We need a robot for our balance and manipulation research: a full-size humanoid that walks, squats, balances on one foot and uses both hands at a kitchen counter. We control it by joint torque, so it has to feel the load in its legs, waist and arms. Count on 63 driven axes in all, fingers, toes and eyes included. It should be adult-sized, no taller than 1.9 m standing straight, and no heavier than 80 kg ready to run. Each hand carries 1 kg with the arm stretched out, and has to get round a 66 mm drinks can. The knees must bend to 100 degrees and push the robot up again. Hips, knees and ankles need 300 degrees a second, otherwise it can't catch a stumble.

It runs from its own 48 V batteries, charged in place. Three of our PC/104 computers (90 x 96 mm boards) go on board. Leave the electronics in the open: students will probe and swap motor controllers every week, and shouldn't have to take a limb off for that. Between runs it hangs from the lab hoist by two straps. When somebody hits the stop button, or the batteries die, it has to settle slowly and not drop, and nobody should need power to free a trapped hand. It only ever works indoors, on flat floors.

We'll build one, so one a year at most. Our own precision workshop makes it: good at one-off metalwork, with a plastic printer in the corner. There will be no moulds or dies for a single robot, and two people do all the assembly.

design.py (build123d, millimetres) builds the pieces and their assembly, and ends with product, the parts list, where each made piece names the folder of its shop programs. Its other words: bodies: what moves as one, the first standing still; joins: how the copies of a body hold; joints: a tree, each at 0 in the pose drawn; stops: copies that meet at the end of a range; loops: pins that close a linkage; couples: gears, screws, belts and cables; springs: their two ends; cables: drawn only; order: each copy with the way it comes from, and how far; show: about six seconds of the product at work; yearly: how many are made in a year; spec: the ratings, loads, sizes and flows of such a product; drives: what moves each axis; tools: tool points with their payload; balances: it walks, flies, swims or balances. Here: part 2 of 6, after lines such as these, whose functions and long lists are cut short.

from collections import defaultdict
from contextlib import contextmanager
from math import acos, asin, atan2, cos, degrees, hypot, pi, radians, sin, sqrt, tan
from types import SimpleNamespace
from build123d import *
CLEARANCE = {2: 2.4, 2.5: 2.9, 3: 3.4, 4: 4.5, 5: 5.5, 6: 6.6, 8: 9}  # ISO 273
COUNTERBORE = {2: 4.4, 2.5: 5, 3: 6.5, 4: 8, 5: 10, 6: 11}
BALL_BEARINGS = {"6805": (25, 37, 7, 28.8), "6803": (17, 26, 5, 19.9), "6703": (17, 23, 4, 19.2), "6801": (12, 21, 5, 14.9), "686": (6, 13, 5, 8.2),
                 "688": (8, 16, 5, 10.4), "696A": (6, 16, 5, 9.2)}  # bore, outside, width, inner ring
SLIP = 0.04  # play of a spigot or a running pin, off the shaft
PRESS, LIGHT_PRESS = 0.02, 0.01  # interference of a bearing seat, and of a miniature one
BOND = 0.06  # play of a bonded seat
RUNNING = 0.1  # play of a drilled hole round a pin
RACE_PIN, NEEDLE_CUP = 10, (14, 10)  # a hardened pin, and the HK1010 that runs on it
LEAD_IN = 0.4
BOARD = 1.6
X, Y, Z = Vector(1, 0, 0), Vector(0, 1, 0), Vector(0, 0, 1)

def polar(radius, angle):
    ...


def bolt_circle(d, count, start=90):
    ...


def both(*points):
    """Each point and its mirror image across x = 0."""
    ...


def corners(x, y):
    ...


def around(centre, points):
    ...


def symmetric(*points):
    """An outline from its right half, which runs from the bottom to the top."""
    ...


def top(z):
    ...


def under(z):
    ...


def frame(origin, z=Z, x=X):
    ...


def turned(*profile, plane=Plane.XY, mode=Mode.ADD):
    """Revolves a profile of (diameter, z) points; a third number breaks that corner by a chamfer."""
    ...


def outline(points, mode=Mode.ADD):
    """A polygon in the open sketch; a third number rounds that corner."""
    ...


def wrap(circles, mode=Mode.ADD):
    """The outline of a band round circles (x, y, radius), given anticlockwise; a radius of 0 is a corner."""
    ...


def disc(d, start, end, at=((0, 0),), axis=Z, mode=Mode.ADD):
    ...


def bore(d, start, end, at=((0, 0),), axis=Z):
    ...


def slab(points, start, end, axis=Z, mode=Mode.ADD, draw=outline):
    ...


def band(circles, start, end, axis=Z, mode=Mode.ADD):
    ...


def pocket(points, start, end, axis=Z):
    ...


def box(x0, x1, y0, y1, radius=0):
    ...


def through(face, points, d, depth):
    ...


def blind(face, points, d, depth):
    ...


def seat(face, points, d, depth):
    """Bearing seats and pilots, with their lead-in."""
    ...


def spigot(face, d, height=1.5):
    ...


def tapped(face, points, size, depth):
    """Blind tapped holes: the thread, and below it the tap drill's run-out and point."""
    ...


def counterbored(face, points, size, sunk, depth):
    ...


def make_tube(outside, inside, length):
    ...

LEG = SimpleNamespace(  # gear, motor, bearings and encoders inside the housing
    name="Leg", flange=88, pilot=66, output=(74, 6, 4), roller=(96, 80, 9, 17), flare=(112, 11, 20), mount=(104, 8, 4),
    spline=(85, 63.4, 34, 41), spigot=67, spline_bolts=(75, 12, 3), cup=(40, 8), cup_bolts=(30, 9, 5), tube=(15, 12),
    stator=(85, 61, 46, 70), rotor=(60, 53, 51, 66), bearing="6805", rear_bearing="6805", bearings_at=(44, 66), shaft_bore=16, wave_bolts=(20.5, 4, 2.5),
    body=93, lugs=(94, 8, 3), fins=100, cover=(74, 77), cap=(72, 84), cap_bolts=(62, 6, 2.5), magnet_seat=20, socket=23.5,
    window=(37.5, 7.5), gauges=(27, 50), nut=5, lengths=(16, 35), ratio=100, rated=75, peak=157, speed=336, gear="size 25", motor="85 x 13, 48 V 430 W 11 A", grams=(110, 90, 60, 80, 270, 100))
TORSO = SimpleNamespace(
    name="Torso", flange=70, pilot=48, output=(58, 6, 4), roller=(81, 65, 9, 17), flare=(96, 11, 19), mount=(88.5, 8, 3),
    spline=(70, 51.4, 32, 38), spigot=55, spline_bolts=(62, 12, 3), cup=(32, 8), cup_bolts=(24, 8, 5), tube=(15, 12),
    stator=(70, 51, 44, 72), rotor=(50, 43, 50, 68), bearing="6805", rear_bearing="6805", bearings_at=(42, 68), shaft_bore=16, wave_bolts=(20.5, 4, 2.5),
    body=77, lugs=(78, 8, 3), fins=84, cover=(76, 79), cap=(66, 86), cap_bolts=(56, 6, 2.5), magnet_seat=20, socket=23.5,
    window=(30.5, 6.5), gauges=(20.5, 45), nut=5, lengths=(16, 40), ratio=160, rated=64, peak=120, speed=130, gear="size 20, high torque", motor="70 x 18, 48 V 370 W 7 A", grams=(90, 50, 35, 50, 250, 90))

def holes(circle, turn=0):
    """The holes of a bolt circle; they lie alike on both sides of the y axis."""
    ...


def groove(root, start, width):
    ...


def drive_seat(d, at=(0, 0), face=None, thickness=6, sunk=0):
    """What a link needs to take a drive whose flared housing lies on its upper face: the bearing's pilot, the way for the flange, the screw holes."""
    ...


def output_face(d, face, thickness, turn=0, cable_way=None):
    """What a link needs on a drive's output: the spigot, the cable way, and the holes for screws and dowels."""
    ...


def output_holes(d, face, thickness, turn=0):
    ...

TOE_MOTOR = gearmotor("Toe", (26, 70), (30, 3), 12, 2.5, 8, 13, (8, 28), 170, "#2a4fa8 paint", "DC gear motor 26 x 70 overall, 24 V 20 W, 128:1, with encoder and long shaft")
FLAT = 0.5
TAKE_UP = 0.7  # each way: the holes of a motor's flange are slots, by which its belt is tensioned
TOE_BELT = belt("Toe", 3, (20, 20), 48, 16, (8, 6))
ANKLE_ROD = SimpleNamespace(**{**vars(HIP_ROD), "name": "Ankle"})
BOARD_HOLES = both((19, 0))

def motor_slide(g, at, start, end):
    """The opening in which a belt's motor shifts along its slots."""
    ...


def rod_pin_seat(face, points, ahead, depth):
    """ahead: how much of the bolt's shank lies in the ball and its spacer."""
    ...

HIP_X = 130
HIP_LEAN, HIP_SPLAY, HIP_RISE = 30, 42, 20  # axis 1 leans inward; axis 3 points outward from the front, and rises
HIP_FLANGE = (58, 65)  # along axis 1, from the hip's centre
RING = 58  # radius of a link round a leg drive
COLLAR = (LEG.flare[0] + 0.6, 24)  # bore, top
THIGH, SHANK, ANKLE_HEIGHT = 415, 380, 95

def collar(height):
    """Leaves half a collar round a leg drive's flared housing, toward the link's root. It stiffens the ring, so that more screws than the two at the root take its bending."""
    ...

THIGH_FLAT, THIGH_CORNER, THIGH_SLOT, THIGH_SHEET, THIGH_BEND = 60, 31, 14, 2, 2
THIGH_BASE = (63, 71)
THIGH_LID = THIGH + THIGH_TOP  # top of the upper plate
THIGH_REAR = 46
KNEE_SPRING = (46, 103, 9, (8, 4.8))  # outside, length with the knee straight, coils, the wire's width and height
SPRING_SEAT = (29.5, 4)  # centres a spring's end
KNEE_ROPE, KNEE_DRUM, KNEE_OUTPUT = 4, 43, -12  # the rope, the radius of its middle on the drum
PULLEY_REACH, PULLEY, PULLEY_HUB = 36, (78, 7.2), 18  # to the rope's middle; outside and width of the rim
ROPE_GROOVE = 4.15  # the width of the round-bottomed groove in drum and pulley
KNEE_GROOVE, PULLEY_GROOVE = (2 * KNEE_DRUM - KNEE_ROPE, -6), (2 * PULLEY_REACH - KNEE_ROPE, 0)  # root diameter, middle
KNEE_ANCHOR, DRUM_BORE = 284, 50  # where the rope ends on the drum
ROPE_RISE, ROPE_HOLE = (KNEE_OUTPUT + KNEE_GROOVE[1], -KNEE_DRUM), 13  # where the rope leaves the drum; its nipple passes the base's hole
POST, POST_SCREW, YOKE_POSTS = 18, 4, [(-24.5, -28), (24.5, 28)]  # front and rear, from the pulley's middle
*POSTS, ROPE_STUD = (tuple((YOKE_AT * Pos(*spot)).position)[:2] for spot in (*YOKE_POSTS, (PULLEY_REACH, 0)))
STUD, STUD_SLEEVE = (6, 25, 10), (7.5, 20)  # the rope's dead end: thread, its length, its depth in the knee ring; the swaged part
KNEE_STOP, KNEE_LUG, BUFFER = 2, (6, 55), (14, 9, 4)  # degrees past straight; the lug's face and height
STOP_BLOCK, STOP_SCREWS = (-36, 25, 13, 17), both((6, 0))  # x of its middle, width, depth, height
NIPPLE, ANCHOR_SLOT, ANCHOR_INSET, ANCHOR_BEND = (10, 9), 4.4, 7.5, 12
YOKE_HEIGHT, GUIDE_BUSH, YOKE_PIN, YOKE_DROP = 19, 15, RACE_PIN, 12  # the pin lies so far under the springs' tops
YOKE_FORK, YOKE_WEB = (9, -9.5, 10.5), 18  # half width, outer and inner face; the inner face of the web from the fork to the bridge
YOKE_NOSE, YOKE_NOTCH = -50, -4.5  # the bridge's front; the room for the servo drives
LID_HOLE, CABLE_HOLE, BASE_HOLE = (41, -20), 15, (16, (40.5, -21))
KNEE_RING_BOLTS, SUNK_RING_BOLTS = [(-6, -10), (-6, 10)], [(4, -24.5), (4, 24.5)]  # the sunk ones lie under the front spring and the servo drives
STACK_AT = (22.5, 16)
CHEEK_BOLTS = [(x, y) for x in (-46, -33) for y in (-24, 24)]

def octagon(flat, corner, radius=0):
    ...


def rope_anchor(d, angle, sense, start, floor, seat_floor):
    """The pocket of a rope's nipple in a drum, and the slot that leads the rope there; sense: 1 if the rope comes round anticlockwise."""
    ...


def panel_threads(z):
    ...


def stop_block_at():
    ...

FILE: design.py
def make_thigh_base():
    thickness = THIGH_BASE[1] - THIGH_BASE[0]
    rear = THIGH_FLAT + THIGH_CORNER - THIGH_REAR
    with BuildPart() as base:
        slab([(*p, 3) for p in symmetric((THIGH_CORNER, -THIGH_FLAT), (THIGH_FLAT, -THIGH_CORNER), (THIGH_FLAT, THIGH_CORNER), (rear, THIGH_REAR))], 0, thickness)
        counterbored(under(0), POSTS, POST_SCREW, 4.2, thickness)
        bore(CLEARANCE[5], 0, thickness, KNEE_RING_BOLTS)
        counterbored(top(thickness), SUNK_RING_BOLTS, 5, 5.2, thickness)
        bore(3, 0, thickness, around(STACK_AT, BOARD_HOLES))
        bore(5, 0, thickness, around(stop_block_at(), STOP_SCREWS))
        bore(ROPE_HOLE, 0, thickness, [ROPE_RISE])
        bore(CLEARANCE[STUD[0]], 0, thickness, [ROPE_STUD])
        bore(BASE_HOLE[0], 0, thickness, [BASE_HOLE[1]])
        panel_threads(thickness / 2)
    return base.part


def make_spring_post():
    length = THIGH_LID - 14 - THIGH_BASE[1]
    with BuildPart() as post:
        disc(POST, 0, length)
        tapped(under(0), [(0, 0)], POST_SCREW, 10)
    return post.part


def make_knee_spring(length):
    outside, _, coils, (width, wire) = KNEE_SPRING
    radius, rise = (outside - width) / 2, length - wire - 0.2
    with BuildPart() as spring:
        with BuildSketch(Plane.XZ) as section:
            outline(box(radius - width / 2, radius + width / 2, 0.1, wire + 0.1))
        with BuildLine() as path:
            Helix(rise / coils, rise, radius, center=(0, 0, wire / 2))
        sweep(section.sketch, path.line, is_frenet=True)
    return spring.part


def make_spring_yoke():
    """x along the pulley's plane. Its halves join in a deep bridge before the pulley; behind, it is open for the rope, which goes in before the pulley."""
    (front, rear), (lug, outer, inner), end = YOKE_POSTS, YOKE_FORK, KNEE_SPRING[0] / 2 - 1
    half, slot, far = NEEDLE_CUP[1] / 2 + 0.2, -PULLEY[0] / 2 - 2, PULLEY[0]
    with BuildPart() as yoke:
        band([(*front, end), (PULLEY_REACH, 0, 0), (*rear, end), (YOKE_NOSE + 4, 12, 4), (YOKE_NOSE + 4, -12, 4)], 0, YOKE_HEIGHT)
        pocket([(YOKE_NOTCH, -far), (far, -far), (far, 0), (lug, 0), (lug, outer), (YOKE_NOTCH, outer, 4.5)], 0, YOKE_HEIGHT)
        slab([(YOKE_NOSE, outer, 1), (slot, outer, 1), (slot, 0), (-lug, 0), (-lug, outer), (lug, outer), (lug, inner, 3), (-lug, inner, 4.5),
              (-lug, YOKE_WEB, 2), (slot, YOKE_WEB, 4), (YOKE_NOSE, inner, 1)], -2 * YOKE_DROP, 0)
        pocket(box(slot, far, -half, half, 4.5), -2 * YOKE_DROP, YOKE_HEIGHT)
        disc(SPRING_SEAT[0], -SPRING_SEAT[1], 0, YOKE_POSTS)
        bore(POST + 2 - PRESS, -SPRING_SEAT[1], YOKE_HEIGHT, YOKE_POSTS)
        bore(YOKE_PIN - PRESS, outer, inner, [(0, -YOKE_DROP)], Y)
    return yoke.part


def round_groove(root, z):
    """For the knee's rope."""
    groove(root + ROPE_GROOVE, z - ROPE_GROOVE / 2, ROPE_GROOVE)
    with Locations((0, 0, z)):
        Torus((root + ROPE_GROOVE) / 2, ROPE_GROOVE / 2, mode=Mode.SUBTRACT)


def make_cable_pulley():
    (outside, width), race, half = PULLEY, NEEDLE_CUP[0] - PRESS, NEEDLE_CUP[1] / 2
    with BuildPart() as pulley:
        turned((race, -half, 0.3), (PULLEY_HUB, -half), (PULLEY_HUB + 2 * half - width, -width / 2), (outside, -width / 2, 0.3),
               (outside, width / 2, 0.3), (PULLEY_HUB + 2 * half - width, width / 2), (PULLEY_HUB, half), (race, half, 0.3))
        round_groove(*PULLEY_GROOVE)
    return pulley.part


def make_rope_stud():
    (size, length, _), (sleeve, swaged) = STUD, STUD_SLEEVE
    with BuildPart() as stud:
        turned((0, 0), (size, 0, 0.5), (size, length), (sleeve, length), (sleeve, length + swaged, 1), (0, length + swaged))
    return stud.part


def make_knee_ring():
    """z along the knee's axis, y up the thigh."""
    with BuildPart() as ring:
        band([(0, 0, RING), (32, THIGH_BASE[0], 0), (-32, THIGH_BASE[0], 0)], 1, COLLAR[1])
        collar(COLLAR[1])
        drive_seat(LEG, thickness=10, sunk=4.2)
        tapped((Y, THIGH_BASE[0]), [(y, x - KNEE_OUTPUT) for x, y in KNEE_RING_BOLTS + SUNK_RING_BOLTS], 5, 8.4)
        tapped((Y, THIGH_BASE[0]), both((ROPE_STUD[1], ROPE_STUD[0] - KNEE_OUTPUT)), STUD[0], STUD[2] + 1.5)  # each leg uses the rear one
    return ring.part


def make_knee_drum():
    root, middle = KNEE_GROOVE
    with BuildPart() as drum:
        turned((DRUM_BORE, -14, LEAD_IN), (root + 8, -14, LEAD_IN), (root + 8, 0, LEAD_IN), (LEG.pilot - SLIP, 0), (LEG.pilot - SLIP, 1.5, LEAD_IN), (DRUM_BORE, 1.5))
        round_groove(*KNEE_GROOVE)
        output_holes(LEG, top(0), 14)
        rope_anchor(root, KNEE_ANCHOR, 1, -14, middle + 2.5, -2)
    return drum.part


def make_knee_cheek():
    """z along the knee's axis from the drive's output, y up the calf."""
    lug = [Vector(KNEE_LUG[0], y).rotate(Axis.Z, KNEE_STOP) for y in (30, KNEE_LUG[1])]
    with BuildPart() as cheek:
        slab(box(-30, 30, CALF_TOP[1], 0), -40, -14)
        pocket(box(-50, 50, -44, 50), -40, -24)
        disc(86, -24, -14)
        slab(symmetric((lug[0].X, lug[0].Y), (lug[1].X, lug[1].Y, 1)), -24, -14)
        for low, high, radius in ((41, 43, 3.1), (-35, -25, 12)):
            fillet([edge for edge in cheek.edges().filter_by(Axis.Z) if low < edge.center().Y < high], radius)
        slab(symmetric((lug[0].X, lug[0].Y), (lug[1].X, lug[1].Y, 1)), -14 - BUFFER[0], -24)
        spigot(top(-14), DRUM_BORE)
        bore(16, -24, -12.5)
        output_holes(LEG, top(-14), 10)
        tapped((-Y, CALF_TOP[1]), [(y, x - KNEE_OUTPUT) for x, y in CHEEK_BOLTS], 5, 9)
    return cheek.part


# ---------------------------------------------------------------- Calf
CALF_FLAT, CALF_CORNER, CALF_PLATE, CALF_SCREW = 57, 25, 3, 12
CALF_TOP = (-68, -60)
CALF_AXLE = (0, -204)  # y, z
CALF_OUTPUT = 48  # from the axle to each drive's output
CALF_BOTTOM = 34  # above the ankle
CALF_ROWS = (-64, CALF_AXLE[1] + CALF_OUTPUT + 7, CALF_AXLE[1] - CALF_OUTPUT - 7, CALF_BOTTOM + 4 - SHANK)
# The rope is compacted and pre-stretched, 6 x 37 wires of 0.18. It breaks at 14 kN and pulls 5.4 at the peak torque.
# The pull screw sets both to 2.8 kN, so that the idle one stays taut in its groove. Drums and levers are hard anodised, so that the strands don't bed in.
ANKLE_ROPE, ROPE_RADII = 4, (29, 34)  # to the rope's middle, on the drum and on the lever alike
ROPE_SEAT = (2.1, 0.3)  # radius and depth of the round groove in each step: as deep as the crossing steps allow
STEPS = [2 * (radius + ROPE_SEAT[1]) - ANKLE_ROPE for radius in ROPE_RADII]
STEP_FACES = [0.3 + d / 2 - CALF_OUTPUT for d in STEPS]  # of the drum, from the drive's output
DRUM_TURN, DRUM_ANCHOR, LEVER_ANCHORS = 20, 350, (330, 40)
TENSIONER, TERMINAL, ROPE_SHIM = (-11, -27.2, -8), (8, 22), 2  # the pull screw's height, its seat, the shim's seat
ANKLE_LEVER, ANKLE_ARM = 54, 45.5
AXLE, SLEEVE_TUBE, AXLE_CUP = 16, (26, 16.2), (22, 12)
END_SLEEVE, SLEEVE_BOLTS = 32, (25, 8, 2.5)
AXLE_CUP_SEAT = 21.97  # 22 R6, the seat of an HK1612 in light metal
LEVER_HUB, LEVER_X, ROD_BOSS, ROD_SPACER = 13, 43, 46.5, 1.5  # from the calf's middle
CALF_HOLE = (0, -40)
ANKLE_PIN = RACE_PIN
ROLL_LUG, PITCH_LUG = 17, 33
HOLDER_AT = CALF_ROWS[2]
CALF_DOWEL, SIDE_DOWELS = (5, 8), ((-19.5, 19.5), (0,), (0,), (-19.5, 0))  # in each row of a side plate; the front plate has one in the middle of each


def calf_threads(z, normals, row):
    for normal in normals:
        face = normal, CALF_FLAT * sum(normal)
        tapped(face, both((CALF_SCREW, z)), 4, 6.2)
        blind(face, [(u, z) for u in (SIDE_DOWELS[row] if normal.X else (0,))], CALF_DOWEL[0] - PRESS, CALF_DOWEL[1] - CALF_PLATE + 0.6)


def make_calf_top():
    with BuildPart() as plate:
        slab([(*p, 2) for p in symmetric((CALF_CORNER, -CALF_FLAT), (CALF_FLAT, -CALF_CORNER), (CALF_FLAT, CALF_CORNER), (44, 38))], 0, 8)
        bore(CLEARANCE[5], 0, 8, CHEEK_BOLTS)
        bore(22, 0, 8)
        bore(CABLE_HOLE, 0, 8, [CALF_HOLE])
        calf_threads(4, (X, -X, -Y), 0)
    return plate.part


def make_calf_seat():
    with BuildPart() as plate:
        slab(octagon(CALF_FLAT, CALF_CORNER, 2), 3, LEG.flare[1])
        drive_seat(LEG, thickness=8)
        for s in (1, -1):  # for the rod ends
            pocket(box(s * 46, s * 70, -70, -CALF_CORNER + 1, 2.1), 3, LEG.flare[1])
        calf_threads(7, (X, -X, Y, -Y), 1)
    return plate.part


def calf_plate(points, rows):
    slab(points, 0, CALF_PLATE)
    bore(CLEARANCE[4], 0, CALF_PLATE, both(*((CALF_SCREW, z) for z in rows)))


def make_calf_side():
    """x to the rear, y up."""
    low, high = CALF_ROWS[3] - 6, CALF_TOP[1] + 1
    with BuildPart() as plate:
        calf_plate([(-CALF_CORNER, low, 3), (16.5, low, 4), (16.5, low + 14), (CALF_CORNER, low + 48), (CALF_CORNER, high, 3), (-CALF_CORNER, high, 3)], CALF_ROWS)
        bore(80, 0, CALF_PLATE, [(CALF_CORNER + 37, CALF_AXLE[1] - 40)])  # for the rod's eye at full pitch
        bore(AXLE + PRESS, 0, CALF_PLATE, [CALF_AXLE])
        bore(CLEARANCE[SLEEVE_BOLTS[2]], 0, CALF_PLATE, around(CALF_AXLE, holes(SLEEVE_BOLTS)))
        bore(CALF_DOWEL[0] + PRESS, 0, CALF_PLATE, [(y, z) for z, row in zip(CALF_ROWS, SIDE_DOWELS) for y in row])
    return plate.part


def make_calf_front():
    with BuildPart() as plate:
        calf_plate(symmetric((17, CALF_ROWS[3] - 8, 5), (22, CALF_ROWS[3] + 20, 20), (22, CALF_TOP[1] + 1, 3)), CALF_ROWS)
        bore(CALF_DOWEL[0] + PRESS, 0, CALF_PLATE, [(0, z) for z in CALF_ROWS])
    return plate.part


def make_calf_rear():
    with BuildPart() as plate:
        calf_plate(box(-22, 22, CALF_ROWS[2] - 6, CALF_ROWS[1] + 6, 3), CALF_ROWS[1:3])
    return plate.part


def make_shin_holder():
    with BuildPart() as holder:
        slab(symmetric((24, -22, 3), (24, 20, 2), (14, 20), (11, 27, 2)), 0, 9)
        pocket(box(-19.5, 19.5, -17, 16, 2), 2, 9)
        pocket(box(-7, 7, -14, 13, 2), 0, 2)
        bore(CLEARANCE[4], 0, 2, both((CALF_SCREW, 0)))
    return holder.part


def rope_seats(shift):
    """(root diameter, z) of the groove in each step of a drum or lever."""
    return [(2 * radius - ANKLE_ROPE, radius + shift) for radius in ROPE_RADII]


def rope_grooves(shift):
    for root, z in rope_seats(shift):
        with Locations((0, 0, z)):
            Torus(root / 2 + ROPE_SEAT[0], ROPE_SEAT[0], mode=Mode.SUBTRACT)


def make_ankle_drum():
    (small, large), (low, high), (height, screw_seat, shim_seat) = STEPS, STEP_FACES, TENSIONER
    half, roof = TERMINAL[0] / 2 + 0.2, height + TERMINAL[0] / 2 + 0.2
    mouth = sqrt((large / 2) ** 2 - (half + 8) ** 2)
    with BuildPart() as drum:
        turned((12, low), (small, low), (small, high), (large, high), (large, -6), (84, -6, LEAD_IN), (84, 0),
               (LEG.pilot - SLIP, 0), (LEG.pilot - SLIP, 1.5, LEAD_IN), (50, 1.5), (50, -4), (12, -4))
        rope_grooves(-CALF_OUTPUT)
        output_holes(LEG, top(0), 6)
        rope_anchor(small, DRUM_ANCHOR, 1, low, low + ANKLE_ROPE, low + NIPPLE[1])
        pocket(symmetric((7, shim_seat, 2.1), (7, 2, 2.1), (half, 4), (half, mouth, 8), (16, mouth), (16, large / 2 + 3)), low, roof)
        pocket(box(-7, 7, -large / 2 - 5, screw_seat, 2.1), high, roof + 0.5)
        through((-Y, screw_seat), [(0, height)], CLEARANCE[5], shim_seat - screw_seat)
    return drum.part


def make_rope_terminal():
    side, length = TERMINAL
    with BuildPart() as terminal:
        slab(box(-side / 2, side / 2, -side / 2, side / 2, 1), 0, length)
        bore(5, 0, 10)
    return terminal.part


def make_rope_shim():
    with BuildPart() as shim:
        slab(box(-4, 4, -4, 4, 1), 0, ROPE_SHIM)
        pocket(box(-2.65, 2.65, -2.65, 10, 2.6), 0, ROPE_SHIM)
    return shim.part


def make_ankle_lever():
    """z along the axle from the calf's middle, y to the rear."""
    small, large = STEPS
    wall, arm = large / 2 + ANKLE_ROPE + 0.3, [(0, 0, 18), (0, ANKLE_LEVER, 8)]
    with BuildPart() as lever:
        turned((0, LEVER_HUB), (28, LEVER_HUB), (28, small / 2), (small, small / 2), (small, large / 2), (large, large / 2), (large, wall), (0, wall))
        rope_grooves(0)
        with BuildSketch(Plane.XY.offset(wall)) as rim:
            Circle(large / 2 + 3)
            wrap(arm)
            fillet(rim.vertices().filter_by_position(Axis.Y, 0, large / 2 + 3, inclusive=(False, False)), 6.5)
        extrude(amount=2)
        band(arm, wall, LEVER_X)
        disc(15, LEVER_X, ROD_BOSS, [(0, ANKLE_LEVER)])
        bore(AXLE_CUP_SEAT, LEVER_HUB, LEVER_X)
        rod_pin_seat(top(ROD_BOSS), [(0, ANKLE_LEVER)], ANKLE_ROD.ball[1] + ROD_SPACER, ROD_BOSS - wall)
        rope_anchor(small, LEVER_ANCHORS[0], 1, small / 2, small / 2 + ANKLE_ROPE + 0.2, small / 2 + NIPPLE[1])
        rope_anchor(large, LEVER_ANCHORS[1], -1, small / 2, wall, wall)
    return lever.part


def make_calf_axle():
    with BuildPart() as axle:
        disc(AXLE, -CALF_FLAT - CALF_PLATE, CALF_FLAT + CALF_PLATE)
        for face in (top(CALF_FLAT + CALF_PLATE), under(-CALF_FLAT - CALF_PLATE)):
            tapped(face, [(0, 0)], 5, 10)
    return axle.part


def make_middle_sleeve():
    return make_tube(*SLEEVE_TUBE, 2 * LEVER_HUB - 0.4)


def make_end_sleeve():
    length = CALF_FLAT - LEVER_X - 0.2
    with BuildPart() as sleeve:
        turned((SLEEVE_TUBE[1], 0), (END_SLEEVE, 0, LEAD_IN), (END_SLEEVE, length), (SLEEVE_TUBE[1], length))
        tapped(top(length), holes(SLEEVE_BOLTS), SLEEVE_BOLTS[2], 6)
    return sleeve.part


def make_calf_fork():
    """From the ankle's centre."""
    with BuildPart() as fork:
        slab([(*p, r) for *p, r in symmetric((CALF_CORNER, -CALF_FLAT, 2), (CALF_FLAT, -CALF_CORNER, 2), (CALF_FLAT, 16, 1), (30, 16, 7), (30, 34, 5))], CALF_BOTTOM, CALF_BOTTOM + 8)
        for y in (ROLL_LUG, -ROLL_LUG - 10):
            slab([(-22, CALF_BOTTOM + 1), (-22, CALF_BOTTOM), (-15, CALF_BOTTOM, 4.6), (-12, -12, 11), (12, -12, 11), (15, CALF_BOTTOM, 4.6), (22, CALF_BOTTOM), (22, CALF_BOTTOM + 1)], y, y + 10, Y)
        bore(NEEDLE_CUP[0] - PRESS, -30, 30, axis=Y)
        bore(18, CALF_BOTTOM, CALF_BOTTOM + 8)
        for x in (-38, 18):  # room for the foot's tray at full pitch
            pocket(box(x, x + 20, -CALF_FLAT - 8, 3 - CALF_FLAT, 4.6), CALF_BOTTOM, CALF_BOTTOM + 2)
        calf_threads(CALF_BOTTOM + 4, (X, -X, -Y), 3)
    return fork.part


def make_ankle_cross():
    with BuildPart() as cross:
        slab(symmetric((14, -ROLL_LUG + 0.1), (PITCH_LUG - 0.1, -10), (PITCH_LUG - 0.1, 10), (14, ROLL_LUG - 0.1)), -10, 10)
        bore(ANKLE_PIN - PRESS, -ROLL_LUG, ROLL_LUG, axis=Y)
        for normal in (X, -X):
            blind((normal, (PITCH_LUG - 0.1) * normal.X), [(0, 0)], ANKLE_PIN - PRESS, 22)
    return cross.part


# ---------------------------------------------------------------- Foot; z counts from the floor
ANKLE_SENSOR = (85, 24, 58)
SENSOR_TOP_BOLTS = corners(21, 21)
SOLE_BOLTS = both((9, -26), (27, 5), (17.5, 21))  # under the sole
SOLE_OUTLINE = [(-50, 82, 3), (-49, -40, 20), (-58, -70, 10), (-56, -136, 2), (-1, -136), (58, -108.5, 2), (59, -70, 10), (46, 82, 3)]
# The sole is 8 thick from its front edge to the heel, its ramp too: with the robot's weight on its front edge, 63 MPa beside the window
SOLE_PROFILE = [(-140, 3), (-90, 3), (-70, 16, 7), (26, 16, 7), (36, 3), (90, 3), (90, 24), (-72, 24), (-95, 11, 7), (-140, 11)]
PAD = (3, 11)
LOAD_CELL, CELL_BUTTON, CELL_SCREW, LEAD_HOLE = (16, 6), 12, 9.7, 3.5  # diameter and height; the radius of the two screws of its ring
CELL_RING, CELL_GRIP = (9, 2.7, 1), 0.1  # the ring that clamps a cell's rim: radius, ears, thickness; by how much the rim stands proud under it
CELL_RIM, LEAD_SLOT = PAD[0] + CELL_RING[2] - CELL_GRIP, 3.6  # the rim's face; depth of the slot for the lead
TOE_LEAD = (90, 12)  # direction and distance from a cell's middle to the hole for its lead
SOLE_CELLS = [(-46, -103), (46, -103), (-38, 68), (36, 68)]  # under the sole
CELL_TURNS, SOLE_LEADS = (90, 25, 40, 140), ((-30, 17), (150, 17), (270, 10.5), (270, 10.5))  # of each cell's screws; its lead's slot
SOLE_HOLES = [(-32, -99), (-33, -56), (23, -14)]
TOE_HINGE, TOE_SPLAY = (-4, -128, 19.5), 25  # the cardan joint's centre
TOE_CELL = -27  # under each toe
TOE_PLATE_X, TOE_PLATE_SCREWS = -40, (-132, -122)
TOE_MOTOR_RISE = 21
# Both pulleys run between two bearings: outside the belt, two stays on a spacer take 310 and 380 N of its peak pull. The motor's stay shifts with it
TOE_STAY, STAY_SCREWS, TOE_SPACER = (10.5, 23.3, 5), both((4, 18)), (15, 23, 18)  # radius, length, thickness; width, length, height
TOE_BUSH = (7, 6.05, 5)
TOE_SHAFTS = {"big toe": (54, ((0, 5.8), (16, 22), (31, 54))), "outer toe": (38, ((0, 5.8), (18.5, 24.5)))}  # length, flats; they are round in their bores
TOE_NOTCH = (6.5, 12, -28)  # three in each toe's nose: width, pitch, y of their end
TOE_BLOCKS = [(180, 14.5), (TOE_SPLAY, 14.5), (TOE_SPLAY, 39)]  # direction and distance from the cardan joint
TOE_BLOCK_SCREWS = (-2, 10)
BIG_TOE, OUTER_TOE = (-52, -5, (-30.8, -17.7), (5, 0)), (-2, 64, (17.7, 35.8), (-13, 14))  # edges, arm, slant of each edge
HEEL_HINGE, HEEL_WIDTH, HEEL_ROOF, HEEL_SPRING, HEEL_CELL = (52, 10), 46, 17, (0, 72), (0, 64)
HEEL_COIL = (12, 1.8, 13)  # outside, wire, fitted length
HEEL_GIVE = 8  # degrees that the heel hangs below the sole until it lands
TRAY_SHEET, TRAY_TILT, TRAY_SCREWS, TRAY_BEND, TRAY_BOARD = 3, 18, both((14, -34)), -44, 58


def toe_block_places():
    """Each block's frame: x along its shaft, y to the rear, at the height of the pad's top."""
    x, y, _ = TOE_HINGE
    return [Pos(x, y, PAD[1]) * Pos(*polar(reach, angle)) * Rot(0, 0, angle % 180) for angle, reach in TOE_BLOCKS]


def cell_screws(cell, turn=0):
    return around(cell, bolt_circle(2 * CELL_SCREW, 2, turn))


def lead_hole(cell, lead):
    return around(cell, [polar(lead[1], lead[0])])[0]


def ring_outline(cell, turn, more=0):
    radius, ear, _ = CELL_RING
    return [circle for screw in cell_screws(cell, turn) for circle in ((*screw, ear + more), (*cell, radius + more))]


def cell_seat(cell, turn=0, lead=None, z=PAD[0]):
    through(under(z), [cell], LOAD_CELL[0] + BOND, LOAD_CELL[1] - PAD[0])
    band(ring_outline(cell, turn, 0.2), z, z + CELL_RING[2], mode=Mode.SUBTRACT)
    tapped(under(z + CELL_RING[2]), cell_screws(cell, turn), 2, 4.6)
    if lead:
        with BuildSketch(Plane.XY.offset(z)) as slot:
            SlotCenterPoint(lead_hole(cell, (lead[0], (lead[1] + LOAD_CELL[0] / 2) / 2)), lead_hole(cell, lead), LEAD_HOLE + 1)
        extrude(slot.sketch, LEAD_SLOT, mode=Mode.SUBTRACT)
        bore(LEAD_HOLE, z, z + ANKLE_SENSOR[1], [lead_hole(cell, lead)])


def make_load_cell():
    d, height = LOAD_CELL
    with BuildPart() as cell:
        turned((0, 0), (CELL_BUTTON, 0, 1), (CELL_BUTTON, CELL_RIM), (d, CELL_RIM), (d, height, 0.3), (0, height))
    return cell.part


def make_cell_ring():
    with BuildPart() as ring:
        band(ring_outline((0, 0), 0), 0, CELL_RING[2])
        bore(CELL_BUTTON + 0.4, 0, CELL_RING[2])
        bore(CLEARANCE[2], 0, CELL_RING[2], cell_screws((0, 0)))
    return ring.part


def make_foot_fork():
    """From the ankle's centre."""
    low = ANKLE_SENSOR[2] - ANKLE_HEIGHT
    with BuildPart() as fork:
        slab(box(-LEVER_X, LEVER_X, -42, 42, 18), low, low + 6)
        for x in (PITCH_LUG, -LEVER_X):
            slab([(-22, low), (-22, low + 6), (-14, low + 6, 4.6), (-13, 13, 12), (34, 7, 30), (ANKLE_ARM + 8, 8, 7), (ANKLE_ARM + 8, -8, 7), (16, -18, 4.6), (16, low + 6, 4.6),
                  (23, low + 6), (23, low)], x, x + 10, X)
        for x in (LEVER_X, -ROD_BOSS):
            disc(15, x, x + ROD_BOSS - LEVER_X, [(ANKLE_ARM, 0)], X)
        bore(NEEDLE_CUP[0] - PRESS, -LEVER_X, LEVER_X, axis=X)
        for normal in (X, -X):
            rod_pin_seat((normal, ROD_BOSS * normal.X), [(ANKLE_ARM, 0)], ANKLE_ROD.ball[1] + ROD_SPACER, ROD_BOSS - PITCH_LUG)
        bore(CLEARANCE[5], low, low + 6, SENSOR_TOP_BOLTS)
        bore(3, low, low + 6, TRAY_SCREWS)
        bore(20, low, low + 6)
    return fork.part


def make_force_sensor(d, height, hole, upper, lower, size):
    with BuildPart() as sensor:
        turned((hole, 0), (d, 0, 0.5), (d, height * 0.68), (d - 2, height * 0.68), (d - 2, height * 0.74), (d, height * 0.74), (d, height, 0.5), (hole, height))
        bore(size, height - 2 * size, height, upper)
        bore(size, 0, 2 * size, lower)
    return sensor.part

def make_sole():
    with BuildPart() as sole:
        slab(SOLE_OUTLINE, PAD[0], ANKLE_SENSOR[1])
        slab(SOLE_PROFILE, -70, 70, X, Mode.INTERSECT)
        bore(38, 0, 30)
        bore(19, 0, 30, [(-28, -36), (33, -35)])
        pocket(box(-16, 22, -96, -58, 3.5), 0, 30)
        pocket(box(-70, TOE_PLATE_X, -150, -117, 3.5), PAD[1] - 3, PAD[1])
        pocket(box(-HEEL_WIDTH / 2 - 0.3, HEEL_WIDTH / 2 + 0.3, 41, 100, 3.5), 0, HEEL_ROOF)
        through(under(HEEL_ROOF), [HEEL_SPRING], 12.5, 4)
        counterbored(under(PAD[0]), SOLE_BOLTS, 5, 16, 21)
        for sizes in zip(SOLE_CELLS, CELL_TURNS, SOLE_LEADS):
            cell_seat(*sizes)
        bore(4.2, 0, 30, SOLE_HOLES)
        counterbored(under(PAD[0]), [(TOE_PLATE_X + 2.5, y) for y in TOE_PLATE_SCREWS], 3, 3.2, 8)
        for place in toe_block_places():
            counterbored(place * Pos(0, 0, -8) * Rot(180, 0, 0), [(0, -y) for y in TOE_BLOCK_SCREWS], 3, 3.2, 8)
        bore(4 - PRESS, -70, 70, [HEEL_HINGE], X)
    return sole.part


def make_heel():
    y, z = HEEL_HINGE
    nose = (HEEL_ROOF - z - 7 * sin(radians(HEEL_GIVE))) / cos(radians(HEEL_GIVE))
    with BuildPart() as heel:
        slab([(y - 7, PAD[0] + 2, 2), (y + 4, PAD[0], 10), (82, PAD[0], 2), (82, HEEL_ROOF), (y, HEEL_ROOF), (y - 7, z + nose)], -HEEL_WIDTH / 2, HEEL_WIDTH / 2, X)
        bore(4 + 2 * RUNNING, -HEEL_WIDTH / 2, HEEL_WIDTH / 2, [HEEL_HINGE], X)
        cell_seat(HEEL_CELL)
        pocket(box(-2.5, 2.5, HEEL_CELL[1] + 5, 90, 2.4), 0, PAD[0] + LEAD_SLOT)
        through(top(HEEL_ROOF), [HEEL_SPRING], 12.5, 9)
    return heel.part


def make_heel_spring():
    outside, wire, length = HEEL_COIL
    return make_tube(outside, outside - 2 * wire, length)


def toe_cell(left, right, arm, slant):
    return (left + right) / 2 + (slant[0] - slant[1]) / 4, TOE_CELL


def make_toe(left, right, arm, slant):
    """From the cardan joint's centre: x along the shaft, -y forward."""
    low, cell = PAD[0] - TOE_HINGE[2], toe_cell(left, right, arm, slant)
    with BuildPart() as toe:
        slab([(-11.5, low), (-40, low, 2), (-40, low + 10), (-30, 6), (-11.5, 6)], left + min(slant[0], 0), right, X)
        slab([(left, 0), (left, -11.5), (left + slant[0], -41), (right - slant[1], -41), (right, -11.5), (right, 0)], -20, 20, mode=Mode.INTERSECT)
        slab([(-12, -6), (6, -6, 5.9), (6, 7, 3), (-6, 7), (-12, 6)], *arm, X)
        bore(6 - PRESS, *arm, axis=X)
        through(top(7), [(sum(arm) / 2, 0)], 4, 4.9)
        cell_seat(cell, 0, TOE_LEAD, low)
        width, pitch, end = TOE_NOTCH
        for x in (cell[0] - pitch, cell[0], cell[0] + pitch):
            pocket(box(x - width / 2, x + width / 2, -50, end, width / 2 - 0.05), 0, 7)
    return toe.part


def make_toe_shaft(length, flats):
    with BuildPart() as shaft:
        disc(6, 0, length)
        for start, end in flats:
            pocket(box(-6, 6, 3 - FLAT, 6), start, end)
    return shaft.part


def along_belt(points):
    """Places (across, along) the toe's belt, from the toe's shaft, as y and z in the foot."""
    return [(*around(TOE_HINGE[1:], [tuple(Vector(s, u).rotate(Axis.Z, TOE_MOTOR_RISE))[:2]])[0], *more) for u, s, *more in points]


def toe_motor_at():
    return along_belt([(0, TOE_BELT.between)])[0]


def stay_screws():
    return [(u, s) for u, reach in STAY_SCREWS for s in (reach, TOE_BELT.between - reach)]


def make_toe_motor_plate():
    """x to the rear, y up."""
    (_, toe_y, toe_z), g, motor = TOE_HINGE, TOE_MOTOR, TOE_BELT.between
    half = g.flange[0] / 2 + 0.5
    with BuildPart() as plate:
        slab([(toe_y - 7.5, PAD[1]), (-104, PAD[1]), *along_belt([(-half, motor - half), (-half, motor + half, 3), (half, motor + half, 3), (half, motor - half, 3)]),
              (toe_y + 4, toe_z + 7), (toe_y - 7.5, toe_z + 7, 7)], 0, 5)
        bore(TOE_BUSH[0] - PRESS, 0, 5, [(toe_y, toe_z)])
        motor_slide(g, toe_motor_at(), 0, 5)
        bore(g.screw, 0, 5, along_belt(around((0, motor), corners(g.holes, g.holes))))
        bore(3, 0, 5, along_belt(stay_screws()))
        tapped((-Y, PAD[1]), [(s, 2.5) for s in TOE_PLATE_SCREWS], 3, 4)
    return plate.part


def make_toe_spacer():
    """Stands inside the belt's loop; y along the belt, from the toe's shaft."""
    (width, length, height), middle = TOE_SPACER, TOE_BELT.between / 2
    with BuildPart() as spacer:
        slab(box(-width / 2, width / 2, middle - length / 2, middle + length / 2, 2), 0, height)
        bore(CLEARANCE[3], 0, height, stay_screws())
    return spacer.part


def make_toe_stay():
    radius, length, thickness = TOE_STAY
    with BuildPart() as stay:
        slab(symmetric((radius, -radius, radius - 0.1), (radius, length, 1)), 0, thickness)
        bore(BALL_BEARINGS["688"][1] - LIGHT_PRESS, 0, thickness)
        for width, floor in ((CLEARANCE[3], 0), (COUNTERBORE[3], thickness - 3)):
            with BuildSketch(Plane.XY.offset(floor)) as slots:
                with Locations(*STAY_SCREWS):
                    SlotCenterToCenter(2 * TAKE_UP, width, rotation=90)
            extrude(slots.sketch, thickness, mode=Mode.SUBTRACT)
    return stay.part


def make_toe_block():
    """x to the rear, y up from the pad."""
    height = TOE_HINGE[2] - PAD[1]
    with BuildPart() as block:
        slab([(-7, 0), (14, 0), (14, 8), (5, height + 7, 5), (-7, height + 7, 6.5)], 0, 6)
        bore(6 + RUNNING, 0, 6, [(0, height)])
        tapped((-Y, 0), [(s, 3) for s in TOE_BLOCK_SCREWS], 3, 4)
    return block.part


def make_cardan_yoke():
    """From the joint's centre: z along the shaft, x along the pins."""
    with BuildPart() as yoke:
        disc(13, 5, 11)
        for x in (4.2, -6):
            band([(0, 0, 2), (1.8, 5.5, 0), (-1.8, 5.5, 0)], x, x + 1.8, X)
        bore(2.56, -7, 7, axis=X)
        bore(6 - PRESS, 5, 11)
    return yoke.part


def make_cardan_cross():
    with BuildPart() as cross:
        disc(5.4, -1.8, 1.8)
        for axis in (X, Y):
            disc(2.5, -6, 6, axis=axis)
    return cross.part


def bent_strip(half_widths, foot, length, angle, thickness):
    """A sheet with one bend along x at y = 0: its foot runs to +y, its leg to -y and turns up by the angle."""
    c, s, lap = cos(radians(angle)), sin(radians(angle)), thickness * tan(radians(angle / 2))
    radii = (2 * thickness, thickness) if angle > 0 else (thickness, 2 * thickness)
    slab([(foot, 0), (foot, thickness), (lap, thickness, radii[1]), (thickness * s - length * c, thickness * c + length * s), (-length * c, length * s), (0, 0, radii[0])],
         -half_widths, half_widths, X)


def tray_top():
    """The face of the foot's tray that carries the board, in the tray's coordinates."""
    return Rot(TRAY_TILT, 0, 0) * Pos(0, -TRAY_BOARD, TRAY_SHEET)


def make_foot_tray():
    with BuildPart() as tray:
        bent_strip(29, 16, TRAY_BOARD + 25, -TRAY_TILT, TRAY_SHEET)
        with BuildSketch(Plane(tray_top())) as window:  # for the calf's front edge
            outline(box(-24, 24, TRAY_BOARD - 28, TRAY_BOARD - 8, 3))
        extrude(window.sketch, -TRAY_SHEET, mode=Mode.SUBTRACT)
        bore(CLEARANCE[3], 0, TRAY_SHEET, [(x, y - TRAY_BEND) for x, y in TRAY_SCREWS])
        through(tray_top() * Rot(0, 0, 90), BOARD_HOLES, 3, TRAY_SHEET)
    return tray.part


# ---------------------------------------------------------------- Pelvis and waist; z counts from the hips' centres
PELVIS_DEPTH, PELVIS_PLATE, PELVIS_TOP = 60, 6, 112
SEAT_LENGTH, SEAT_SCREWS = 58, (-40, 0, 40)
BRIDGE_SCREWS = (-45, -15, 15, 45)
PELVIS_SERVO = (62, 78)
COLUMN, COLUMN_TOP = 68, 161
COLUMN_FOOT_BOLTS, COLUMN_HEAD_BOLTS = corners(10, 27), corners(20, 20)
WAIST_AXIS, WAIST_HALF, UPRIGHT = 220, 60, 8
WAIST_SCREWS, WAIST_DOWELS = (-16, 0, 16), (-30, 30)
DRUM_BOLTS = (44, 4, 3)
CRADLE_TOP = (50, 57)
CHEEK_SCREWS, RING_SCREWS, RING_DOWELS = (-18, 18), (-21, -7, 7, 21), (-31, 31)
IMU, IMU_SCREWS, PELVIS_IMU = (30, 20, 14), both((10, 0)), 45


def seat_screws():
    """Where the screws of the two hip seats pass through a pelvis plate."""
    c, s, height = cos(radians(HIP_LEAN)), sin(radians(HIP_LEAN)), HIP_FLANGE[1] + 6
    return both(*((HIP_X - height * s + u * c, height * c + u * s) for u in SEAT_SCREWS))


def make_hip_seat():
    with BuildPart() as plate:
        slab(box(-PELVIS_DEPTH, PELVIS_DEPTH, -SEAT_LENGTH, SEAT_LENGTH, 1), 1, LEG.flare[1])
        drive_seat(LEG, thickness=10, sunk=4.2)
        for normal in (X, -X):
            tapped((normal, PELVIS_DEPTH * normal.X), [(u, 6) for u in SEAT_SCREWS], 5, 7.5)
    return plate.part


def make_pelvis_plate():
    with BuildPart() as plate:
        slab(symmetric((44, 27, 5), (147, 86.5, 4), (140, 99, 4), (82, PELVIS_TOP + 8, 10)), 0, PELVIS_PLATE)
        pocket(box(-24, 24, 72, 104, 8), 0, PELVIS_PLATE)
        pocket(symmetric((22, 36, 5), (12, 62, 5)), 0, PELVIS_PLATE)
        bore(CLEARANCE[5], 0, PELVIS_PLATE, seat_screws())
        bore(CLEARANCE[4], 0, PELVIS_PLATE, [(x, PELVIS_TOP + 4) for x in BRIDGE_SCREWS])
        bore(3, 0, PELVIS_PLATE, both(*((PELVIS_SERVO[0], PELVIS_SERVO[1] + x) for x, _ in BOARD_HOLES)))
    return plate.part


def make_pelvis_bridge():
    with BuildPart() as bridge:
        slab(symmetric((58, -PELVIS_DEPTH), (58, -52), (29, -52, 4), (19, -36, 10), (19, 36, 10), (29, 52, 4), (58, 52), (58, PELVIS_DEPTH)), 0, 8)
        bore(CLEARANCE[5], 0, 8, COLUMN_FOOT_BOLTS)
        bore(22, 0, 8)
        bore(3, 0, 8, [(x, y + PELVIS_IMU) for x, y in IMU_SCREWS])
        for normal in (Y, -Y):
            tapped((normal, PELVIS_DEPTH * normal.Y), [(x, 4) for x in BRIDGE_SCREWS[1:3]], 4, 7.5)
            through((normal, PELVIS_DEPTH * normal.Y), [(x, 4) for x in BRIDGE_SCREWS[::3]], 4, 8)
    return bridge.part


def make_waist_column():
    low = PELVIS_TOP + 8
    with BuildPart() as column:
        turned((46, low), (COLUMN, low, LEAD_IN), (COLUMN, COLUMN_TOP, LEAD_IN), (46, COLUMN_TOP))
        tapped(under(low), COLUMN_FOOT_BOLTS, 5, 10)
        tapped(top(COLUMN_TOP), COLUMN_HEAD_BOLTS, 5, 10)
    return column.part


def make_waist_base():
    with BuildPart() as base:
        slab(box(-WAIST_HALF, WAIST_HALF, -38, 38, 1), 0, 10)
        bore(36, 0, 10)
        counterbored(top(10), COLUMN_HEAD_BOLTS, 5, 5.2, 10)
        for normal in (X, -X):
            tapped((normal, WAIST_HALF * normal.X), [(y, 5) for y in WAIST_SCREWS], 5, 10)
            blind((normal, WAIST_HALF * normal.X), [(y, 5) for y in WAIST_DOWELS], 5 - PRESS, 10)
    return base.part


def make_waist_upright(driven_side):
    """z along the pitch axis, from the inner face inward; y up."""
    low = COLUMN_TOP - WAIST_AXIS
    with BuildPart() as upright:
        band([(0, 0, 38), (-38, low, 0), (38, low, 0)], -UPRIGHT, 0)
        bore(CLEARANCE[5], -UPRIGHT, 0, [(x, low + 5) for x in WAIST_SCREWS])
        bore(5 + PRESS, -UPRIGHT, 0, [(x, low + 5) for x in WAIST_DOWELS])
        if driven_side:
            output_face(TORSO, top(0), UPRIGHT)
            counterbored(under(-UPRIGHT), holes(TORSO.output), 4, 4.2, UPRIGHT)
            bore(3, -UPRIGHT, 1.5, holes(DRUM_BOLTS))
        else:
            seat(top(0), [(0, 0)], BALL_BEARINGS["6805"][1] - PRESS, 7)
            bore(33, -UPRIGHT, 0)
            bore(3, -UPRIGHT, 0, holes(DRUM_BOLTS))
    return upright.part


def make_waist_drum():
    """Holds the slack of the signal loom that passes the pitch axis."""
    with BuildPart() as drum:
        turned((34, 0), (64, 0, LEAD_IN), (64, 36, 2), (58, 36), (58, 3), (34, 3))
        bore(CLEARANCE[3], 0, 3, holes(DRUM_BOLTS))
    return drum.part


def make_waist_ring():
    """z along the pitch axis from the drive's output, y up."""
    with BuildPart() as ring:
        band([(0, 0, 49), (36, CRADLE_TOP[1], 0), (-36, CRADLE_TOP[1], 0)], 4, TORSO.flare[1])
        drive_seat(TORSO, thickness=7)
        bore(CLEARANCE[4], 4, TORSO.flare[1], [(x, sum(CRADLE_TOP) / 2) for x in RING_SCREWS])
        bore(4 + PRESS, 4, TORSO.flare[1], [(x, sum(CRADLE_TOP) / 2) for x in RING_DOWELS])
    return ring.part


def make_waist_cradle():
    """From the yaw drive's output; y along the pitch axis, toward the ring."""
    thickness, ring, cheek = CRADLE_TOP[1] - CRADLE_TOP[0], WAIST_HALF - TORSO.flare[1], 9 - WAIST_HALF
    with BuildPart() as cradle:
        slab(box(-36, 36, cheek, ring, 1), -thickness, 0)
        output_face(TORSO, top(0), thickness)
        tapped((Y, ring), [(x, -thickness / 2) for x in RING_SCREWS], 4, 9)
        blind((Y, ring), [(x, -thickness / 2) for x in RING_DOWELS], 4 - PRESS, 9)
        tapped((-Y, cheek), [(x, -thickness / 2) for x in CHEEK_SCREWS], 4, 9)
    return cradle.part


def make_waist_cheek():
    with BuildPart() as cheek:
        band([(0, 0, 22), (28, CRADLE_TOP[1], 0), (-28, CRADLE_TOP[1], 0)], 0, 8)
        turned((0, 8), (28, 8), (28, 9), (25.01, 9), (25.01, 16, LEAD_IN), (0, 16))
        bore(18, 0, 16)
        bore(CLEARANCE[4], 0, 8, [(x, sum(CRADLE_TOP) / 2) for x in CHEEK_SCREWS])
    return cheek.part


# ---------------------------------------------------------------- Chest; z counts from the floor plate's underside
CHEST_HALF, CHEST_FRONT, CHEST_REAR, CHEST_WALL = 135, -125, 95, 3
SHELF = (114, 122)
YOKE_PLATE = (240, 248)
FRONT_SCREWS = [19 * (k - 3.5) for k in range(8)]
FLOOR_SCREWS, REAR_SCREWS, SIDE_SCREWS = (-118, 118), (-118, -45, 45, 118), (-105, -15, 75)
CHEST_SERVO = (108, 105)
REAR_SERVOS, REAR_SERVO_HEIGHT = (-90, -30, 30, 90), 78
PC104, PC104_STACK = (96, 90, 42), 34 + BOARD
PC104_HOLES = [(-42.86, -40), (-42.86, 40), (42.86, -36.2), (42.86, 37.46)]  # the PC/104 standard's pattern, from the board's middle
COMPUTER_AT = (85, -78)
BATTERY, BATTERY_AT, BATTERY_SCREWS = (80, 116, 96), (93, 34), corners(25, 45)
FRONT_POST, REAR_POST, NECK_POST = (40, 20, (0, -92)), (20, 20, (80, 76)), 38
LOWER_NECK = 236
EYE_BOLT = (96, 14)
TANK, TANK_AT = (44, 92), (36, 44)  # air for the hands
PUMP, PUMP_AT, PUMP_SCREWS = (80, 34, 44), (-65, -96), both((15, 0))
LOOM_HOLE, LOOM_HOLES = 26, [(0, -45), (0, 40), *both((44, 10), (112, 62))]
COVER_AT, COVER_SHEET, COVER_SLOPE, COVER_SCREWS = (104, -108), 1.5, 52, both((16, 9))
NECK_BOARD = -76
# A panel on the rear posts carries the stop circuit and the low-voltage fuses. Places on it are seen from behind, and count from the shelf
STOP_PANEL, STOP_SHEET, STOP_BOLTS, PANEL_GAP = (90, 4, 110), 3, (18, 98), (26, 46)  # half width, from, to; the gap for the neck's roll motor
STOP_AT, RESET_AT, STOP_HOLE, STOP_HOLE_AT = (0, 28), (-30, 17), 14, (-61, 18)
PANEL_UNIT, PANEL_UNIT_SCREWS, PANEL_UNITS = (45, 75, 22), [(0, -33), (0, 33)], {"Safety relay": (-50, 68), "Fuse block": (50, 68)}
MAIN_SWITCH, MAIN_SWITCH_AT, MAIN_SWITCH_SCREWS = (38, 38, 27), (0, 24), corners(14.5, 14.5)  # on the chest's rear, behind the power unit
RESISTOR, RESISTOR_AT, RESISTOR_SCREWS = (49, 16, 14), (1, -111), both((20, 0))  # cooled by the shelf
DIODE, DIODE_AT, DIODE_SCREWS = (38, 25, 12), (-115, -37.5), both((15, 0))  # SOT-227, cooled by the shelf
FLOOR_HOLE, FLOOR_HOLES = 16, both((41, 74))  # for the legs' looms
CONTACTOR, CONTACTORS, CONTACTOR_SCREWS = (40, 58), [(48, -92), (105, -92)], both((24, 0))  # under the shelf
CONVERTER, CONVERTER_AT, CONVERTER_SCREWS = (58, 37, 13), (66, -46), corners(23.6, 13.1)  # quarter bricks, cooled by the shelf
INLET, INLET_AT, INLET_SCREWS = (36, 20, 13), (-82, 11.5), both((13, 0))  # on the chest's right side
AIR_VALVES = {"Intake filter": (12, 20, (-8, 14)), "Exhaust silencer": (10, 16, (-8, 32)), "Dump valve": (14, 28, (8, 22))}  # diameter, length, place on the pump's end
POWER_UNIT, POWER_AT, POWER_SCREWS = (62, 36, 64), (0, 74), both((22, 0))
FORK_HEIGHT, FORK_BOLTS = 30, corners(9.5, 9.5)
SHOULDER_X, SHOULDER_Z, SHOULDER_RISE = 190, 220, 14
RAIL, RAIL_SWEEP, RAIL_SCREWS = (80, 96, 11), 61, (-52, -26, 26, 52)
PINION, PINION_ANGLE = 12, -43
SLIDE_PLATE = (142, 148)
CARRIAGE_SWEEP, CARRIAGE_BOLTS = 21, [(x, y) for x in (90, 102) for y in (-22, 22)]  # a long carriage, for 58 N m of tilt
STAND_BOLTS = [(x, y) for x in (128, 148) for y in (-16, 16)]


def post_screws(post):
    width, _, (x, y) = post
    return [(x + u, y) for u in ((-12, 12) if width > 30 else (0,))]


def chest_threads(z, front):
    tapped((-Y, CHEST_FRONT), [(x, z) for x in front], 4, 7)
    tapped((Y, CHEST_REAR), [(x, z) for x in REAR_SCREWS], 4, 7)
    for normal in (X, -X):
        tapped((normal, CHEST_HALF * normal.X), [(y, z) for y in SIDE_SCREWS], 4, 7)


def make_chest_floor():
    with BuildPart() as floor:
        slab(box(-CHEST_HALF, CHEST_HALF, CHEST_FRONT, CHEST_REAR, 1), 0, 8)
        drive_seat(TORSO, face=8, thickness=8, sunk=3.2)
        bore(3, 0, 8, [p for centre in both(COMPUTER_AT) for p in around(centre, PC104_HOLES)])
        bore(FLOOR_HOLE, 0, 8, FLOOR_HOLES)
        counterbored(under(0), both(*around(BATTERY_AT, BATTERY_SCREWS)), 5, 5, 8)
        counterbored(under(0), around(POWER_AT, POWER_SCREWS), 4, 4, 8)
        pocket(box(-26, 26, -112, -62, 12), 0, 8)
        for x in (1, -1):
            pocket(box(x * COMPUTER_AT[0] - 32, x * COMPUTER_AT[0] + 32, -105, -50, 12), 0, 8)
            pocket(box(x * BATTERY_AT[0] - 26, x * BATTERY_AT[0] + 26, 2, 66, 12), 0, 8)
        chest_threads(4, FLOOR_SCREWS)
    return floor.part


def make_chest_shelf():
    with BuildPart() as shelf:
        slab(box(-CHEST_HALF, CHEST_HALF, CHEST_FRONT, CHEST_REAR, 1), 0, 8)
        bore(4, 0, 8, both(*(polar(sum(RAIL[:2]) / 2, a) for a in RAIL_SCREWS)))
        bore(CLEARANCE[5], 0, 8, [*post_screws(FRONT_POST), *both(*post_screws(REAR_POST), TANK_AT)])
        bore(CLEARANCE[3], 0, 8, FORK_BOLTS)
        bore(3, 0, 8, both(*around(COVER_AT, [(x, -y) for x, y in COVER_SCREWS])))
        bore(LOOM_HOLE, 0, 8, [*LOOM_HOLES, *both((112, -62))])
        bore(CLEARANCE[4], 0, 8, around(PUMP_AT, PUMP_SCREWS))
        bore(3, 0, 8, around(RESISTOR_AT, RESISTOR_SCREWS))
        bore(4, 0, 8, around(DIODE_AT, DIODE_SCREWS))
        bore(4, 0, 8, [p for centre in CONTACTORS for p in around(centre, CONTACTOR_SCREWS)])
        bore(3, 0, 8, both(*around(CONVERTER_AT, CONVERTER_SCREWS)))
        chest_threads(4, FRONT_SCREWS)
    return shelf.part


def make_chest_front():
    with BuildPart() as plate:
        slab(symmetric((0, 64), (84, 64, 4), (104, 22, 4), (104, 0, 2), (CHEST_HALF + CHEST_WALL, 0, 2), (CHEST_HALF + CHEST_WALL, SHELF[1], 2))[1:], 0, CHEST_WALL)
        pocket(box(-40, 40, 76, 104, 12), 0, CHEST_WALL)
        for s in (1, -1):
            pocket([(s * 112, 24, 2), (s * 128, 24, 2), (s * 128, 54, 2), (s * 99, 54, 2)], 0, CHEST_WALL)
        bore(CLEARANCE[4], 0, CHEST_WALL, [*((x, sum(SHELF) / 2) for x in FRONT_SCREWS), *((x, 4) for x in FLOOR_SCREWS)])
        bore(3, 0, CHEST_WALL, both(*around(CHEST_SERVO, BOARD_HOLES)))
    return plate.part


def make_chest_rear():
    with BuildPart() as plate:
        slab(box(-CHEST_HALF - CHEST_WALL, CHEST_HALF + CHEST_WALL, 0, SHELF[1], 2), 0, CHEST_WALL)
        for s in (1, -1):
            pocket(box(s * 23, s * 110, 16, 42, 8), 0, CHEST_WALL)
        bore(22, 0, CHEST_WALL, [MAIN_SWITCH_AT])
        bore(3, 0, CHEST_WALL, around(MAIN_SWITCH_AT, MAIN_SWITCH_SCREWS))
        bore(CLEARANCE[4], 0, CHEST_WALL, [(x, z) for x in REAR_SCREWS for z in (4, sum(SHELF) / 2)])
        bore(3, 0, CHEST_WALL, [p for x in REAR_SERVOS for p in around((x, REAR_SERVO_HEIGHT), BOARD_HOLES)])
    return plate.part


def make_chest_side():
    """x to the rear, y up."""
    with BuildPart() as plate:
        slab(box(CHEST_FRONT, CHEST_REAR, 0, SHELF[1], 1), 0, CHEST_WALL)
        for y0, y1 in ((-112, -52), (-42, 16), (26, 82)):
            pocket(box(y0, y1, 16, 104, 8), 0, CHEST_WALL)
        bore(CLEARANCE[4], 0, CHEST_WALL, [(y, z) for y in SIDE_SCREWS for z in (4, sum(SHELF) / 2)])
        bore(3, 0, CHEST_WALL, around(INLET_AT, INLET_SCREWS))
    return plate.part


def make_chest_post(post):
    (width, depth, centre), length = post, YOKE_PLATE[0] - SHELF[1]
    with BuildPart() as bar:
        slab(box(-width / 2, width / 2, -depth / 2, depth / 2), 0, length)
        for face in (top(length), under(0)):
            tapped(face, [(x - centre[0], 0) for x, _ in post_screws(post)], 5, 10)
        if post is REAR_POST:
            tapped((Y, depth / 2), [(0, z) for z in STOP_BOLTS], 4, 8)
    return bar.part


def make_neck_post():
    length = LOWER_NECK - FORK_HEIGHT - SHELF[1]
    with BuildPart() as post:
        turned((NECK_POST - 18, 0), (NECK_POST, 0), (NECK_POST, length), (NECK_POST - 18, length))
        for face in (top(length), under(0)):
            tapped(face, FORK_BOLTS, 3, 8)
    return post.part


def make_yoke_plate():
    with BuildPart() as plate:
        slab(symmetric((30, -106, 6), (58, -60, 30), (112, -6, 8), (112, 30, 8), (92, 88, 6), (68, 88, 6), (78, 42, 20), (78, -14, 10), (30, -44, 14)), 0, 8)
        counterbored(top(8), [*post_screws(FRONT_POST), *both(*post_screws(REAR_POST))], 5, 4, 8)
        bore(8, 0, 8, both(EYE_BOLT))
        bore(3, 0, 8, [(0, NECK_BOARD + x) for x, _ in BOARD_HOLES])
    return plate.part


def make_eye_bolt():
    with BuildPart() as bolt:  # DIN 580 M8
        turned((0, -13), (8, -13, 0.8), (8, 0), (20, 0), (17, 6), (0, 6))
        with Locations(frame((0, 0, 18), Y, Z)):
            Torus(14, 4)
    return bolt.part


def make_shoulder_cover():
    with BuildPart() as cover:
        bent_strip(31, 16, 56, COVER_SLOPE, COVER_SHEET)
        for s in (1, -1):
            with BuildSketch(Plane(Rot(-COVER_SLOPE, 0, 0))) as corner:
                outline([(s * 31, -6), (s * 17, -56), (s * 17, -60), (s * 40, -60), (s * 40, -6)])
            extrude(corner.sketch, 5, both=True, mode=Mode.SUBTRACT)
        bore(CLEARANCE[3], 0, COVER_SHEET, COVER_SCREWS)
    return cover.part


def make_block(size, threads, screw, depth=10):
    """A bought unit in a plain case, with tapped holes in its underside."""
    with BuildPart() as case:
        slab(box(-size[0] / 2, size[0] / 2, -size[1] / 2, size[1] / 2, 3), 0, size[2])
        chamfer(case.edges().group_by(Axis.Z)[-1], 1)
        bore(screw, 0, depth, threads)
    return case.part


def make_module(size, points, screw):
    """A bought unit in a plain case, with holes through it."""
    with BuildPart() as case:
        slab(box(-size[0] / 2, size[0] / 2, -size[1] / 2, size[1] / 2, 1.5), 0, size[2])
        bore(CLEARANCE[screw], 0, size[2], points)
    return case.part


def make_inlet():
    with BuildPart() as socket:
        add(make_module(INLET, INLET_SCREWS, 3))
        pocket(box(-8.5, 8.5, -6, 6, 2), 4, INLET[2])
        disc(6.5, 4, INLET[2] - 1, both((4, 0)))  # insulating shrouds, with the female contacts 3 below their mouths
        bore(3.6, 2, INLET[2], both((4, 0)))
    return socket.part


def make_main_switch():
    height = MAIN_SWITCH[2]
    with BuildPart() as switch:
        add(make_module(MAIN_SWITCH, MAIN_SWITCH_SCREWS, 3))
        disc(28, height, height + 4)
        slab(box(-4, 4, -14, 14, 3), height + 4, height + 16)
    return switch.part


def make_contactor(changeover=False):
    d, length = CONTACTOR
    with BuildPart() as contactor:
        turned((0, 0), (d, 0), (d, length - 10, 2), (0, length - 10))
        slab(box(-28, 28, -6, 6, 4), 0, 4)
        disc(9, length - 10, length, both((10, 0)) + [(0, 12)] * changeover)
        bore(CLEARANCE[4], 0, 4, CONTACTOR_SCREWS)
    return contactor.part


def air_ports():
    return [port for _, _, port in AIR_VALVES.values()]


def make_air_pump():
    with BuildPart() as pump:
        add(make_block(PUMP, PUMP_SCREWS, 4))
        through((-X, -PUMP[0] / 2), air_ports(), 5, 6)
    return pump.part


def make_air_valve(d, length, _):
    with BuildPart() as valve:
        turned((0, -5), (5, -5, 0.5), (5, 0), (d - 3, 0), (d - 3, 4), (d, 4), (d, length, 1), (0, length))
    return valve.part


def stop_panel():
    """The panel's outer face in the chest."""
    return Pos(0, REAR_POST[2][1] + REAR_POST[1] / 2 + STOP_SHEET, SHELF[1]) * frame((0, 0, 0), Y, -X)


def stop_bolts():
    return both(*((REAR_POST[2][0], z) for z in STOP_BOLTS))


def make_stop_bracket():
    (half, low, high), (gap, sill) = STOP_PANEL, PANEL_GAP
    with BuildPart() as bracket:
        slab(symmetric((half, low, 3), (half, high, 3), (gap, high, 1), (gap, sill, 6)), 0, STOP_SHEET)
        bore(CLEARANCE[4], 0, STOP_SHEET, stop_bolts())
        for d, spot in ((22.3, STOP_AT), (16.2, RESET_AT), (STOP_HOLE, STOP_HOLE_AT)):
            bore(d, 0, STOP_SHEET, [spot])
        bore(3, 0, STOP_SHEET, [p for spot in PANEL_UNITS.values() for p in around(spot, PANEL_UNIT_SCREWS)])
    return bracket.part


def make_computer():
    width, depth, height = PC104
    with BuildPart() as stack:
        for k in range(3):
            z = 4 + 15 * k
            slab(box(-width / 2, width / 2, -depth / 2, depth / 2), z, z + BOARD)
            slab(box(-34, 34, -depth / 2 + 1, -depth / 2 + 9), z, z + (15 if k < 2 else 8))
            slab(box(-22, 26, -16, 30), z, z + 8)
        disc(6, 0, PC104_STACK, PC104_HOLES)
        bore(CLEARANCE[3], 0, height, PC104_HOLES)
    return stack.part


def make_imu():
    with BuildPart() as unit:
        slab(box(-IMU[0] / 2, IMU[0] / 2, -IMU[1] / 2, IMU[1] / 2, 2), 0, IMU[2])
        bore(CLEARANCE[3], 0, IMU[2], IMU_SCREWS)
    return unit.part


def make_tank():
    d, length = TANK
    with BuildPart() as tank:
        turned((5, 0), (d, 0, 5), (d, length - 10, 8), (12, length - 10), (12, length), (0, length), (0, 10), (5, 10))
    return tank.part


def make_stop_button():
    with BuildPart() as button:
        turned((0, -34), (20, -34), (20, -16), (22, -16), (22, 0), (29, 0), (29, 8), (16, 8), (16, 14), (36, 14), (36, 22, 4), (0, 22))
    return button.part


def make_reset_button():
    with BuildPart() as button:
        turned((0, -20), (14, -20), (14, -10), (16, -10), (16, 0), (19, 0), (19, 3, 1), (13, 3), (13, 5, 0.5), (0, 5))
    return button.part
